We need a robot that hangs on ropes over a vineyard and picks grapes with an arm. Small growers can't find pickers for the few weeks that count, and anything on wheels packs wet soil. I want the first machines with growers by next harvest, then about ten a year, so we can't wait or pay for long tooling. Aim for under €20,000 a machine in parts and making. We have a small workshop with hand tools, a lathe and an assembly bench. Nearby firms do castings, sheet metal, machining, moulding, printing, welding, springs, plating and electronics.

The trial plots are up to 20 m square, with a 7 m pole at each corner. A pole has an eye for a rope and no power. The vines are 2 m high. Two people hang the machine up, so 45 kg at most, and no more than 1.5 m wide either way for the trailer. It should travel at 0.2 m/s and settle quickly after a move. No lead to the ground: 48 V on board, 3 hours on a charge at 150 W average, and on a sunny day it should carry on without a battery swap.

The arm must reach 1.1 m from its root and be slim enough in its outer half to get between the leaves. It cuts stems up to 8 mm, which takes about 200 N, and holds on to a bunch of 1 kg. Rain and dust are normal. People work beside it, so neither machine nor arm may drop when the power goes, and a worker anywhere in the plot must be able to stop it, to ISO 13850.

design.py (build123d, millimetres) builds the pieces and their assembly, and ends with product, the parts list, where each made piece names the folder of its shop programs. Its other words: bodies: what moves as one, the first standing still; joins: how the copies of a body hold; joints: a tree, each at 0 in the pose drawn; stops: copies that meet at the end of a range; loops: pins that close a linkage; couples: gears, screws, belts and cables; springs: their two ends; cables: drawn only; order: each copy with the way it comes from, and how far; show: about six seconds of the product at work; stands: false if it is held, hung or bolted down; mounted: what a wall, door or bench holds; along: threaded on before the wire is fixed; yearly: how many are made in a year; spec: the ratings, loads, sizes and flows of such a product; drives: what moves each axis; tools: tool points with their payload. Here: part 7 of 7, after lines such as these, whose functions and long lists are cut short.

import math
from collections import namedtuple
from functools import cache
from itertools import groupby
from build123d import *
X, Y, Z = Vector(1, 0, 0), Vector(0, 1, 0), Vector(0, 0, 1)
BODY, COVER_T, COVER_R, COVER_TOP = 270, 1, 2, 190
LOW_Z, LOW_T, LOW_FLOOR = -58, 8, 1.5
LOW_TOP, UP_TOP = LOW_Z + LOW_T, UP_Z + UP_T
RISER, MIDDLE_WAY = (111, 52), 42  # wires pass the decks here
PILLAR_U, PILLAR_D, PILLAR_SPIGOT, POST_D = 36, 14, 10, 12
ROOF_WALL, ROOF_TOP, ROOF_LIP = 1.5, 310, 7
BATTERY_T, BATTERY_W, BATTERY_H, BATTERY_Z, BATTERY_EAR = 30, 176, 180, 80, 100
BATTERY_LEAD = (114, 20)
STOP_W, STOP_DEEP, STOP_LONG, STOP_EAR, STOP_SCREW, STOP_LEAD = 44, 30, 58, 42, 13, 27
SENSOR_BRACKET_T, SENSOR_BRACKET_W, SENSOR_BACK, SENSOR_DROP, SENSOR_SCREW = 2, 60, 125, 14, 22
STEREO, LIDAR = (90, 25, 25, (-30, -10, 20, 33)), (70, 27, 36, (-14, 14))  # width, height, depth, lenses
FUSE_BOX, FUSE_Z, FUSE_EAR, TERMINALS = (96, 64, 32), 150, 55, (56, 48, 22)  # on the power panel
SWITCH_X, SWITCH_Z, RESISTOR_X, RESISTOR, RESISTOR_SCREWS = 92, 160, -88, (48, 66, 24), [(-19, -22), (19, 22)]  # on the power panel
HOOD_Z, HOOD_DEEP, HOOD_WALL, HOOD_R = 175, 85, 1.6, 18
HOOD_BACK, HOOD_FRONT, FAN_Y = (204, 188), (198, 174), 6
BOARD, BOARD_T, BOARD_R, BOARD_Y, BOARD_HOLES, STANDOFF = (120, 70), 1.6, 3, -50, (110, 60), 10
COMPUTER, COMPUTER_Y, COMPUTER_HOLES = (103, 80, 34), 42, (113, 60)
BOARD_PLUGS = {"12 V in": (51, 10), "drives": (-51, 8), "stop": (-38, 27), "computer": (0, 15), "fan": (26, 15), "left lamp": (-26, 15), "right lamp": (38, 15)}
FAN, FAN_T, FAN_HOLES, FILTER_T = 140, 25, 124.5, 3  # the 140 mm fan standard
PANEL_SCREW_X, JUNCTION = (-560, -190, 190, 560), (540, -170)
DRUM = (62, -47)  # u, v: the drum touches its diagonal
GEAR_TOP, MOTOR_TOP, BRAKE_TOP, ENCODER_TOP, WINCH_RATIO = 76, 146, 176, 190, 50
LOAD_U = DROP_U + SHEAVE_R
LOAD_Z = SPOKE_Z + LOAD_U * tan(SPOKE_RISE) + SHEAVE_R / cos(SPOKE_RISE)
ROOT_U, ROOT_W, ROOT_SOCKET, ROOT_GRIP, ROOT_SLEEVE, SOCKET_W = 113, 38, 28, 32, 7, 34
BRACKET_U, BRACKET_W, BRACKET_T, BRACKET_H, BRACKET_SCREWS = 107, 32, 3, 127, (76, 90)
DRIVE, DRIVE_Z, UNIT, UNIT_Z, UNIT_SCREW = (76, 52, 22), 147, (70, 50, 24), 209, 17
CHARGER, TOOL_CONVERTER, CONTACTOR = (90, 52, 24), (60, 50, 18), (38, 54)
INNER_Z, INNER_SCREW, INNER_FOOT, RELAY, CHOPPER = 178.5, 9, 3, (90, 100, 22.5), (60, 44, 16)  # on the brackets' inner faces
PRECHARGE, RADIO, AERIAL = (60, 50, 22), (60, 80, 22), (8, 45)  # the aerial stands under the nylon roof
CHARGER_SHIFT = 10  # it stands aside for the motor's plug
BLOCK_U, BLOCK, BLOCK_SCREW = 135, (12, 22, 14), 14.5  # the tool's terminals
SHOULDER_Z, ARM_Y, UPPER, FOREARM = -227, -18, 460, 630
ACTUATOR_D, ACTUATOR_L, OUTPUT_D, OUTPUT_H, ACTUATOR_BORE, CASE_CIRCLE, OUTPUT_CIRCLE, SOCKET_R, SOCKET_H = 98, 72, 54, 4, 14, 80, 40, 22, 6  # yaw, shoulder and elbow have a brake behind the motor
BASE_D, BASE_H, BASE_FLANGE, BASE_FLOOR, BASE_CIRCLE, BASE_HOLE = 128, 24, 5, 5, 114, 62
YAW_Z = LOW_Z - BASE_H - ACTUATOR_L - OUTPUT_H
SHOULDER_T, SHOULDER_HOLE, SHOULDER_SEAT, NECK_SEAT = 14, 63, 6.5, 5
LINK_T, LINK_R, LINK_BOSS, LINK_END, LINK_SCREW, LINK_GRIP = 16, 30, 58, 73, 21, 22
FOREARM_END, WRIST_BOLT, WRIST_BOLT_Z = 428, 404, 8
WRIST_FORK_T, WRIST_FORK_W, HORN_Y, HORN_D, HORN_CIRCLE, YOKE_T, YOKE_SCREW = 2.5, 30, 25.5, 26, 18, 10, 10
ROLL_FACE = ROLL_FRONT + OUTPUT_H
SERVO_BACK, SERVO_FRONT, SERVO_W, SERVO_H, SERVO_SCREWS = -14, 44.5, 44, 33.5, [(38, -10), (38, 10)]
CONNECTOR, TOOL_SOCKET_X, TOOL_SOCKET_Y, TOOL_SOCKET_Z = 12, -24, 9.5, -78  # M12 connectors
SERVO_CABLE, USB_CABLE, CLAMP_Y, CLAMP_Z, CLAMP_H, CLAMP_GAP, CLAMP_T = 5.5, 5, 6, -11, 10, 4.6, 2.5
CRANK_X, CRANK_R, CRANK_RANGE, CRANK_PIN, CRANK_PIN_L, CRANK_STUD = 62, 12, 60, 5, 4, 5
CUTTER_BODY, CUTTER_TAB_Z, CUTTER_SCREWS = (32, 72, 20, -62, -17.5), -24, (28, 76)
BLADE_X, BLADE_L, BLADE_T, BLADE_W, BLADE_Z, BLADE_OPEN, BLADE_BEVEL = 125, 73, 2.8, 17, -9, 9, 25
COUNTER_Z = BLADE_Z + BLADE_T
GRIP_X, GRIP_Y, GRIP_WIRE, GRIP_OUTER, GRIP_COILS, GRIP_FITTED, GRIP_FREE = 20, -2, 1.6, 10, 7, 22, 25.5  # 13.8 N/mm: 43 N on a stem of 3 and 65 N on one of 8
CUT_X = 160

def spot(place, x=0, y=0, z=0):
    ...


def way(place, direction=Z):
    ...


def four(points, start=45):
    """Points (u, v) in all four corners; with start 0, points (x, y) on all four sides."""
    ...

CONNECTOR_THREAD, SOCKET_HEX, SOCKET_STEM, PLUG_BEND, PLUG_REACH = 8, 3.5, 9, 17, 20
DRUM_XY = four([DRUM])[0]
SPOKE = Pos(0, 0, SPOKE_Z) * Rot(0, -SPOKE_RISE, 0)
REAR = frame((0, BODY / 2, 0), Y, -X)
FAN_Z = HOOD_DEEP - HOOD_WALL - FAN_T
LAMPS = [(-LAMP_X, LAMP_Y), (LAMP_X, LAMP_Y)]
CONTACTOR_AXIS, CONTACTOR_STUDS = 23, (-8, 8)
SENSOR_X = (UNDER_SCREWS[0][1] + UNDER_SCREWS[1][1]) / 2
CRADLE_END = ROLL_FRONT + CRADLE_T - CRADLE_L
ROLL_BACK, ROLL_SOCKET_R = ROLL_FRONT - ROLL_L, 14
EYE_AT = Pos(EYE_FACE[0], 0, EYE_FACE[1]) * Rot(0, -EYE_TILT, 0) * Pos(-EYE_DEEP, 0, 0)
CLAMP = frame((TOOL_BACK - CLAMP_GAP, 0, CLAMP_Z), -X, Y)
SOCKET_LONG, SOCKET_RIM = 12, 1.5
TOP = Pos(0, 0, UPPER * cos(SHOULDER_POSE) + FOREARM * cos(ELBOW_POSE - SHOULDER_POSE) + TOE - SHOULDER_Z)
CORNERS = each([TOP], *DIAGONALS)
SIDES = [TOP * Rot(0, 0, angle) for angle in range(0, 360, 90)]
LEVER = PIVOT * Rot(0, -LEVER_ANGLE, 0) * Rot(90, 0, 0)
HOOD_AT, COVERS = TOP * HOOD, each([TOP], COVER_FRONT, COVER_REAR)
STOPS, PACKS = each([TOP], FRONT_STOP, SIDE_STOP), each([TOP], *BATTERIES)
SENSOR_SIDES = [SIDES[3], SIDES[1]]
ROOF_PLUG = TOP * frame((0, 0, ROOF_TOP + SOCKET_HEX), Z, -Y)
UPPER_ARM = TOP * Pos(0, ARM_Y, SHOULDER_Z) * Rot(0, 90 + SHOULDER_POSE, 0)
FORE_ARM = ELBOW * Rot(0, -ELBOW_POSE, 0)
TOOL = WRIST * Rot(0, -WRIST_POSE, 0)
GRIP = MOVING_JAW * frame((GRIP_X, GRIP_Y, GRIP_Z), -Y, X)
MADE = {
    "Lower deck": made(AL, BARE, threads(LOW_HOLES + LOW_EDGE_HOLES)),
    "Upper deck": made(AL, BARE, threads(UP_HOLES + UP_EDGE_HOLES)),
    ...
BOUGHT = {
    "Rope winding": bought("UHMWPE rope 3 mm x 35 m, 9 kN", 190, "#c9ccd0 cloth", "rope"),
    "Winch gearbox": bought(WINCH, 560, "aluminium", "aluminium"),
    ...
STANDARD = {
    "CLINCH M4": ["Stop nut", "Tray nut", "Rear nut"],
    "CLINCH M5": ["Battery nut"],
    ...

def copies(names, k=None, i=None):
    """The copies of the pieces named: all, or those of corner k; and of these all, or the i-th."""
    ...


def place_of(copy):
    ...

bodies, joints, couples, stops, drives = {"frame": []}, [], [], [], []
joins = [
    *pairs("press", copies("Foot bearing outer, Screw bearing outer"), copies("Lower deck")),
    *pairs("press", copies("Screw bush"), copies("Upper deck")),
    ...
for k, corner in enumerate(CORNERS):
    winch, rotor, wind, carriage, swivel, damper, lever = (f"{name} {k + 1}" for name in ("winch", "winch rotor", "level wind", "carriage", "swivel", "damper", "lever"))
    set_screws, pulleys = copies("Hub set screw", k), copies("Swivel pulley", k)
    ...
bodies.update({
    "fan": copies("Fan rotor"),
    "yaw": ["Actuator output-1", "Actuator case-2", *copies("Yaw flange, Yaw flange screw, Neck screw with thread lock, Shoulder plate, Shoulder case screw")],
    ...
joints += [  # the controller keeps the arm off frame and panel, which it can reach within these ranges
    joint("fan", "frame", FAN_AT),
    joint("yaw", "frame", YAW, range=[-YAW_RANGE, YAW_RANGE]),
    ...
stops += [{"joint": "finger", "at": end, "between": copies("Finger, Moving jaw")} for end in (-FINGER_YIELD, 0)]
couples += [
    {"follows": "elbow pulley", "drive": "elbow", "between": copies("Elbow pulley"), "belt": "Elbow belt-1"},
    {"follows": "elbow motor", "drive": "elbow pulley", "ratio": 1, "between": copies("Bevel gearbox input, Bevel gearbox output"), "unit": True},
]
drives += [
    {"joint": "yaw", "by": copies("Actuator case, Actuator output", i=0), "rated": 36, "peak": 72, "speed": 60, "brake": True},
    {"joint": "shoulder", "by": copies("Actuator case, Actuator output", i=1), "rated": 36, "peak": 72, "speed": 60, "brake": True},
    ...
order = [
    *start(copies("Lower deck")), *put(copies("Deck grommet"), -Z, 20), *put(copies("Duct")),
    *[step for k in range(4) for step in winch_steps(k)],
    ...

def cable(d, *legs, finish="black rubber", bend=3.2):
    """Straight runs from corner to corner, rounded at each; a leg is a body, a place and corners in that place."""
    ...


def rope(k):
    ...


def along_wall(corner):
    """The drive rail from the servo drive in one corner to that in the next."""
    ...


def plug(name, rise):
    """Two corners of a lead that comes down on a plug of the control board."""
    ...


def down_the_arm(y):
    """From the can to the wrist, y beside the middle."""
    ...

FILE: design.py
def through_the_wrist(y, hand, d):
    """Through the roll actuator, round the bow and under the clamp to a plug of the tool."""
    x, plug_x, near = CLAMP.position.X + CLAMP_GAP - d / 2, TOOL_SOCKET_X - SOCKET_RIM - PLUG_BEND, hand * CLAMP_Y
    return [("elbow", FORE_ARM, (WRIST_BOLT, y, -1), (CRADLE_END, hand * ABREAST / 2, 0)), ("wrist roll", FORE_ARM, (ROLL_FACE + YOKE_T + 10, hand * ABREAST / 2, 0)),
            ("wrist pitch", TOOL, *[(u, near, w) for u, w in WRIST_BOW], (x, near, 6), (x, near, -27), (plug_x, hand * TOOL_SOCKET_Y, -47), (plug_x, hand * TOOL_SOCKET_Y, TOOL_SOCKET_Z + PLUG_REACH))]


DRIVE_END, DRIVE_FACE, UNIT_FACE = DRIVE[0] / 2, BRACKET_U + DRIVE[2] + SOCKET_H, BRACKET_U + UNIT[2] + SOCKET_H
LEG_D, LEG_U, LEG_TURN, LEG_Z, LEAD_Z, PACK_Z, PACK_Y = 7.5, 117.5, 55, 136.5, 126, 143, 128
LEG_Y = (LEG_U + LEG_TURN) / math.sqrt(2)
FUSE_SIDE, FUSE_TOP, FUSE_BACK = TERMINALS[0] / 2, FUSE_Z + TERMINALS[1] / 2, BODY / 2 - TERMINALS[2]
RELAY_U, RELAY_TOP = BRACKET_U - BRACKET_T - INNER_FOOT - RELAY[2] / 2, INNER_Z + RELAY[1] / 2
PRECHARGE_TOP, RADIO_TOP, BLOCK_FACE, BLOCK_Z = INNER_Z + PRECHARGE[1] / 2, INNER_Z + RADIO[1] / 2, BLOCK_U + BLOCK[0] / 2, UP_TOP + BLOCK[2] / 2
ABREAST, WRIST_BOW = 5.4, [(-59, 38), (-80, 32), (-82, 7), (-60, -3), (-43, 15)]  # the bow is 144 long; 110 degrees of pitch take up 115
FOREARM_WAVE = [(150 + 45 * k, 12 * (-1) ** k) for k in range(5)]  # 23 of slack; the elbow takes up 15
STUDS = [(BRACKET_U + CONTACTOR_AXIS + u, CONTACTOR[1] / 2 + 4, UNIT_Z) for u in CONTACTOR_STUDS]
RISER_X, RISER_Y = four([RISER])[3]
A2_SOCKET = SHOULDER_T / 2 + ACTUATOR_L + SOCKET_H
PACK_LEADS = [[("frame", pack, (BATTERY_W / 2 + 10, -24, 16), (BODY / 2 + 27, -24, 16)), ("frame", cover_at, (*BATTERY_LEAD, -27), (*BATTERY_LEAD, 27), (BATTERY_LEAD[0], UP_TOP, 27))] for pack, cover_at in zip(PACKS, COVERS)]

cables = [rope(k) for k in range(4)]
for corner, wall in zip(CORNERS, SIDES):  # motor, brake, drum encoder, load pin
    cables += [
        cable(5, ("frame", corner, (116, -DRIVE_END, 162), (116, -56, 162), (116, DRUM[1], UP_TOP + 120), (DRUM[0] + 38, DRUM[1], UP_TOP + 120))),
        cable(4, ("frame", corner, (121, -DRIVE_END, 154), (121, -50.5, 154), (121, -49, UP_TOP + MOTOR_TOP + 7), (DRUM[0] + 34, -49, UP_TOP + MOTOR_TOP + 7))),
        cable(3, ("frame", wall, (DRUM_XY[0] + 8.5, DRUM_XY[1] - 9, LOW_Z - 8), (89, -29, LOW_Z - 8), (RISER_X - 1.4, RISER_Y + 1.7, LOW_Z - 8), (RISER_X - 1.4, RISER_Y + 1.7, LEAD_Z - 4)), ("frame", corner, (112, -52, LEAD_Z - 4), (112, -DRIVE_END, LEAD_Z))),
        cable(3, ("frame", corner, (LOAD_U, ROOT_W / 2 + 12, LOAD_Z), (LOAD_U, 44, LOAD_Z), (RISER[0], RISER[1] - 2.2, -84), (RISER[0], RISER[1] - 2.2, LEAD_Z), (RISER[0], DRIVE_END, LEAD_Z))),
    ]
cables += [  # into the fuse box: packs, panel and charger, solar switch, contactor, chopper and resistor
    cable(8, *PACK_LEADS[0], ("frame", TOP, (-PACK_Y, -90, PACK_Z), (-PACK_Y, PACK_Y, PACK_Z), (-FUSE_SIDE, PACK_Y, PACK_Z)), finish="#b9bcc0 rubber"),
    cable(8, *PACK_LEADS[1], ("frame", TOP, (96, PACK_Y, PACK_Z), (FUSE_SIDE, PACK_Y, PACK_Z)), finish="#b9bcc0 rubber"),
    *[cable(3, ("frame", TOP, (hand * (JUNCTION[0] - 28), JUNCTION[1], 373), (hand * 300, JUNCTION[1], 376), (hand * 110, JUNCTION[1], 376)),
            ("frame", ROOF_PLUG, (70, hand * 1.6, PLUG_BEND), (PLUG_REACH, hand * 1.6, PLUG_BEND))) for hand in (1, -1)],
    cable(5, ("frame", CORNERS[1], (0, 0, ROOF_TOP - SOCKET_STEM), (0, 0, 258), (PILLAR_U, 16, 258), (116, 16, 258), (116, 16, UNIT_Z + CHARGER[1] / 2))),
    cable(5, ("frame", CORNERS[1], (UNIT_FACE, CHARGER_SHIFT, UNIT_Z), (UNIT_FACE + 17, CHARGER_SHIFT, UNIT_Z)), ("frame", TOP, (-90, 126.5, 170), (-FUSE_SIDE, 126.5, 170))),
    cable(5, ("frame", TOP * REAR, (SWITCH_X - STOP_W / 2, 172, 13), (FUSE_BOX[0] / 2, 172, 13))),
    *[cable(7, ("frame", CORNERS[0], (u, v, z), (u, y * math.sqrt(2) - u, z)), ("frame", TOP, (x, y, z), (x, y, FUSE_TOP))) for (u, v, z), (x, y) in zip(STUDS, ((21, 117.5), (12, 126.5)))],
    cable(6, ("frame", CORNERS[0], (89, CHOPPER[0] - BRACKET_W / 2, 168), (89, 57, 168)), ("frame", TOP, (22.6, FUSE_BACK, 168))),
    cable(5, ("frame", TOP * REAR, (RESISTOR_X + 14, 133, 12), (-FUSE_BOX[0] / 2, 133, 12))),
]
cables += [  # the drive rail's two legs
    *[cable(LEG_D, ("frame", TOP, (hand * FUSE_SIDE, LEG_Y, LEG_Z)), ("frame", corner, (LEG_U, hand * LEG_TURN, LEG_Z), (LEG_U, hand * DRIVE_END, LEG_Z))) for corner, hand in zip(CORNERS, (1, -1))],
    along_wall(CORNERS[3]), along_wall(CORNERS[1]),
    cable(LEG_D, ("frame", CORNERS[2], (115, DRIVE_END, 150), (115, 62, 150), (115, 62, UNIT_Z), (115, TOOL_CONVERTER[0] / 2, UNIT_Z))),
]
cables += [  # stop relay: both buttons, radio stop, its supply and the brake rail, its signal; precharge unit: its feed, the contactor's coil, the two rails
    cable(4, ("frame", STOPS[0], (0, STOP_LEAD, 0), (0, STOP_LEAD, -13)), ("frame", TOP, (-101, -124, 0), (-101, -124, 185)), ("frame", CORNERS[2], (135, 32, 243), (RELAY_U, 32, 243), (RELAY_U, 32, RELAY_TOP))),
    cable(4, ("frame", STOPS[1], (0, STOP_LEAD, 0), (0, STOP_LEAD, -18)), ("frame", TOP, (-117, 112, 165), (-127, 80, 165), (-127, -95, 165)),
          ("frame", CORNERS[2], (140, -20, 243), (RELAY_U, 0, 243), (RELAY_U, 0, RELAY_TOP))),
    cable(4, ("frame", CORNERS[3], (RELAY_U, 4, RADIO_TOP), (RELAY_U, -4, 243)), ("frame", TOP, (35, -40, 243), (-8, -40, 243)), ("frame", CORNERS[2], (RELAY_U, 22, 243), (RELAY_U, 22, RELAY_TOP))),
    cable(5, ("frame", CORNERS[2], (RELAY_U, -12, RELAY_TOP), (RELAY_U, -12, 246)), ("frame", CORNERS[0], (60, 12, 246), (84, 48, 246)), ("frame", TOP, (2, 117, 246), (2, 117, FUSE_TOP))),
    cable(3, ("frame", CORNERS[2], (RELAY_U + RELAY[2] / 2, 52, 143), (122, 52, 143)), ("frame", HOOD_AT, (-71, -31, -14), (-71, -31, 32), *plug("stop", 22))),
    cable(3, ("frame", CORNERS[2], (RELAY_U, 10, RELAY_TOP), (RELAY_U, 10, 239)), ("frame", TOP, (-40, -40, 239), (-40, 24, 239)), ("frame", CORNERS[1], (RELAY_U, 10, 239), (RELAY_U, 10, PRECHARGE_TOP))),
    cable(3, ("frame", CORNERS[1], (RELAY_U, -4, PRECHARGE_TOP), (RELAY_U, -4, 239)), ("frame", TOP, (-35, 40, 239), (35, 40, 239)), ("frame", CORNERS[0], (STUDS[0][0] + 8, -12, 239), (STUDS[0][0] + 8, -12, UNIT_Z + CONTACTOR[0] / 2))),
    cable(5, ("frame", CORNERS[1], (97, -BRACKET_W / 2, 192), (97, -58, 192)), ("frame", TOP, (-8, 124, 192), (-8, 124, FUSE_TOP))),
]
cables += [  # converter, hood and sensors
    cable(5, ("frame", CORNERS[3], (117, UNIT[0] / 2, UNIT_Z), (117, 61, UNIT_Z)), ("frame", TOP, (126, -20, UNIT_Z), (126, 20, 165), (126, 126, 165), (FUSE_SIDE, 126, 165))),
    cable(5, ("frame", CORNERS[3], (UNIT_FACE, -4, UNIT_Z - 3), (154, -4, UNIT_Z - 3)), ("frame", TOP, (106, -104, 143)), ("frame", HOOD_AT, (82, -32, -17), (82, -32, 40), *plug("12 V in", 30))),
    cable(5, ("frame", CORNERS[3], (UNIT_FACE, 5, UNIT_Z + 4), (162, 5, UNIT_Z + 4)), ("frame", TOP, (118, -112, 156)), ("frame", HOOD_AT, (82, -19, -19), (82, -19, 22), (82, 45, 22), (COMPUTER[0] / 2, 45, 22))),
    cable(4, ("frame", CORNERS[2], (DRIVE_FACE, 4, DRIVE_Z - 4), (154, 4, DRIVE_Z - 4)), ("frame", HOOD_AT, (-79, -32, -13), (-79, -32, 36), *plug("drives", 26))),
    cable(4, ("frame", HOOD_AT, (BOARD_PLUGS["computer"][0], COMPUTER_Y - COMPUTER[1] / 2, STANDOFF + 17), *plug("computer", 17))),
    cable(3, ("frame", HOOD_AT, (BOARD_PLUGS["fan"][0], FAN_Y - FAN / 2 + 1, FAN_Z), (BOARD_PLUGS["fan"][0], FAN_Y - FAN / 2 + 1, FAN_Z - 14), *plug("fan", 22))),
    *[cable(3, ("frame", HOOD_AT, (x, y, HOOD_DEEP), (x, y, 52), (0.8 * x, -22, 50), *plug(name, 36))) for (x, y), name in zip(LAMPS, ("left lamp", "right lamp"))],
    cable(4, ("frame", SENSOR_SIDES[0], (143, SENSOR_X - STEREO[0] / 2, LOW_Z - SENSOR_DROP), (143, RISER_Y, LOW_Z - SENSOR_DROP), (RISER_X + 2, RISER_Y, LOW_Z - SENSOR_DROP), (RISER_X + 2, RISER_Y, 112)),
          ("frame", HOOD_AT, (-70, -52, -14), (-70, -22, -14), (-70, -22, 24), (-70, 30, 24), (-COMPUTER[0] / 2, 30, 24))),
    cable(4, ("frame", SENSOR_SIDES[1], (143, SENSOR_X - LIDAR[0] / 2, LOW_Z - SENSOR_DROP), (143, RISER_Y, LOW_Z - SENSOR_DROP), (RISER_X + 2, RISER_Y, LOW_Z - SENSOR_DROP), (RISER_X + 2, RISER_Y, 116)),
          ("frame", TOP, (70, 127, 116), (127, 127, 116), (127, -60, 116), (127, -122, 167)), ("frame", HOOD_AT, (72, -8, -13), (72, -8, 26), (72, 30, 26), (COMPUTER[0] / 2, 30, 26))),
]
cables += [  # to the tool's terminals: its rail and the servo bus
    cable(4, ("frame", CORNERS[2], (BRACKET_U + TOOL_CONVERTER[2] + SOCKET_H, -6, UNIT_Z), (150, -6, UNIT_Z), (156, -6, BLOCK_Z), (BLOCK_FACE, -6, BLOCK_Z))),
    cable(4, ("frame", HOOD_AT, (-COMPUTER[0] / 2, 45, 18), (-81, 45, 18), (-81, -12, 18), (-81, -12, -16)), ("frame", CORNERS[2], (161, 5, 155), (161, 5, BLOCK_Z), (BLOCK_FACE, 5, BLOCK_Z))),
]
cables += [  # down the duct: yaw, arm, servos and camera
    cable(5, ("frame", TOP, (23, FUSE_BACK, 137), (23, 100, 137)), ("frame", CORNERS[0], (66, 20, 137), (30, 12, 137)), ("frame", TOP, (9, 6, 137), (12, 0, -45), (20, 0, -68), (20, 0, LOW_Z - BASE_H + SOCKET_H))),
    cable(5, ("frame", TOP, (23, FUSE_BACK, 147), (23, 100, 147)), ("frame", CORNERS[0], (66, 22, 147), (30, 16, 147)), ("frame", TOP, (3.2, 1, 147)),
          ("yaw", TOP, (3.2, 1, YAW_Z - 16), (7, 24, YAW_Z - 16), (-4, A2_SOCKET + 17, YAW_Z - 16), (-4, A2_SOCKET + 17, SHOULDER_Z + SOCKET_R - 1), (-4, A2_SOCKET, SHOULDER_Z + SOCKET_R - 1))),
    cable(5, ("yaw", TOP, (5, A2_SOCKET, SHOULDER_Z + SOCKET_R + 2), (7, A2_SOCKET + 25, SHOULDER_Z + SOCKET_R + 11), (7, A2_SOCKET + 25, SHOULDER_Z - 11), (2.2, A2_SOCKET - SOCKET_H, SHOULDER_Z - 2.4)),
          ("shoulder", TOP, (2.2, ARM_Y - SOCKET_R - 4, SHOULDER_Z - 2.4)), ("shoulder", UPPER_ARM, (LINK_END - 20, -SOCKET_R, 4), (LINK_END, -SOCKET_R, 4))),
    cable(5, ("shoulder", UPPER_ARM, (LINK_END, -SOCKET_R, -4), (LINK_END - 17, -SOCKET_R, -4), (LINK_END - 17, -16, -58)), *down_the_arm(ABREAST),
          ("elbow", FORE_ARM, (WRIST_BOLT - 10, ABREAST, -7), (FOREARM_END, 0, -7), (CRADLE_END + 6, 0, -ROLL_SOCKET_R), (ROLL_BACK - SOCKET_H, 0, -ROLL_SOCKET_R))),
    cable(SERVO_CABLE, ("frame", CORNERS[2], (BLOCK_FACE - BLOCK[0], -6, BLOCK_Z + 1), (104, -24, 118), (80, -4, 122), (40, 16, 126)), ("frame", TOP, (0, -3.4, 130)),
          ("yaw", TOP, (0, -3.4, YAW_Z - 16), (0, 24, YAW_Z - 16), (-13, A2_SOCKET + 26, YAW_Z - 16), (0.9, A2_SOCKET + 26, SHOULDER_Z + 3)), ("shoulder", TOP, (0.9, ARM_Y - 39, SHOULDER_Z + 3)),
          ("shoulder", UPPER_ARM, (LINK_END - 30, -29, -58)), *down_the_arm(-ABREAST), *through_the_wrist(-ABREAST, -1, SERVO_CABLE)),
    cable(USB_CABLE, ("frame", HOOD_AT, (-COMPUTER[0] / 2, 56, 27), (-75, 56, 27), (-75, -6, 34), (-73, -6, -17)), ("frame", CORNERS[2], (125, 48, 200), (112, 42, 254), (50, 18, 254)), ("frame", TOP, (-3.2, 1, 215)),
          ("yaw", TOP, (-3.2, 1, YAW_Z - 16), (-7, 24, YAW_Z - 16), (-20, A2_SOCKET + 30, YAW_Z - 16), (-3.1, A2_SOCKET + 30, SHOULDER_Z - 0.8)), ("shoulder", TOP, (-3.1, ARM_Y - 33, SHOULDER_Z - 0.8)),
          ("shoulder", UPPER_ARM, (LINK_END - 24, -23, -58)), *down_the_arm(0), *through_the_wrist(0, 1, USB_CABLE)),
]
cables += [  # in the tool: to the camera, to the pitch servo, and on to the cutter servo
    cable(3, ("wrist pitch", TOOL, *[(TOOL_SOCKET_X + SOCKET_LONG + x, TOOL_SOCKET_Y, TOOL_SOCKET_Z) for x in (0, 8)]), ("wrist pitch", TOOL * EYE_AT, (-16, 0, 10.5), (0, 0, 10.5))),
    cable(3, ("wrist pitch", TOOL, (TOOL_SOCKET_X + SOCKET_LONG, -TOOL_SOCKET_Y, TOOL_SOCKET_Z), (0, -4, TOOL_SOCKET_Z), (0, -3, -42), (6, 0, -SERVO_H / 2))),
    cable(2.5, ("wrist pitch", TOOL, (SERVO_FRONT, -5, -4), (SERVO_FRONT + 8.5, -5, -4), (SERVO_FRONT + 8.5, -5, CUTTER_BODY[4]))),
]


ROPE_PULL, CUT_FORCE = 600, 200
ROPE_WAYS = [X, -Z, way(SPOKE, X), X, way(LEVER, X)]  # from the drum outward


def sheave_load(copy, before, after):
    pull = way(CORNERS[0], after - before)
    return {"on": copy, "newtons": round(ROPE_PULL * pull.length), "way": list(pull.normalized()), "at": list(place_of(copy).position)}


product = {
    "name": "Cable-suspended vineyard robot with picking arm",
    "yearly": 10,
    "pieces": {
        **{name: {"folder": name.lower().replace(" ", "_"), **piece} for name, piece in MADE.items()},
        **BOUGHT,
        **{name: {"bought": size} for size, names in STANDARD.items() for name in names},
    },
    "bodies": bodies,
    "joins": joins,
    "joints": joints,
    "stops": stops,
    "loops": [{"between": ["blade", "cutter"], "type": "slot", "at": list(spot(TOOL, CRANK_X + CRANK_R, 0, BLADE_Z + BLADE_T / 2)), "axis": list(way(TOOL)), "along": list(way(TOOL, X))}],
    "couples": couples,
    "springs": [{"copy": "Grip spring-1", "from": ["finger", list(GRIP.position)], "to": ["blade", list(spot(GRIP, 0, 0, GRIP_FITTED))]}],
    "drives": drives,
    "tools": [{"on": "Counter blade-1", "at": list(spot(TOOL, CUT_X, 0, COUNTER_Z)), "payload_kg": 1}],
    "cables": cables,
    "order": order,
    "show": [
        {"move": {"winch 1": 720, "winch 2": -720, "winch 3": -720, "winch 4": 720, "lever 1": -20, "lever 2": 12, "lever 3": 12, "lever 4": -20, "swivel 1": 15, "swivel 4": -15, "fan": 720}, "seconds": 1.5},
        {"light": True, "seconds": 0.3},
        {"move": {"yaw": -45, "shoulder": -38, "elbow": -22, "wrist pitch": -18, "cutter": CRANK_RANGE}, "seconds": 1.4},
        {"move": {"shoulder": -52, "elbow": -38, "wrist roll": 20, "wrist pitch": -14}, "seconds": 0.8},
        {"move": {"cutter": -CRANK_RANGE}, "seconds": 0.5},
        {"move": {"yaw": 30, "shoulder": -15, "elbow": 10, "wrist roll": 0, "wrist pitch": -25}, "seconds": 1.4},
        {"move": {"cutter": CRANK_RANGE}, "seconds": 0.4},
    ],
    "stands": False,
    "mounted": copies("Node"),  # nothing is bolted down: the four ropes carry it, over the sheaves in its corners
    "spec": {
        "grams": 35000, "volts": 48, "watts": 150, "run_hours": 3, "use": "outdoor",
        "loads": [sheave_load(copy, *ROPE_WAYS[i:i + 2]) for i, copy in enumerate(("Sheave-1", "Sheave-2", "Roller outer-1", "Lever sheave-1"))],
        "work": [{"drive": "cutter", "by": "motor", "out": "blade", "travel": 2 * BLADE_OPEN, "newtons": CUT_FORCE * (CUT_X - BLADE_X), "rated": 2500}],
    },
}
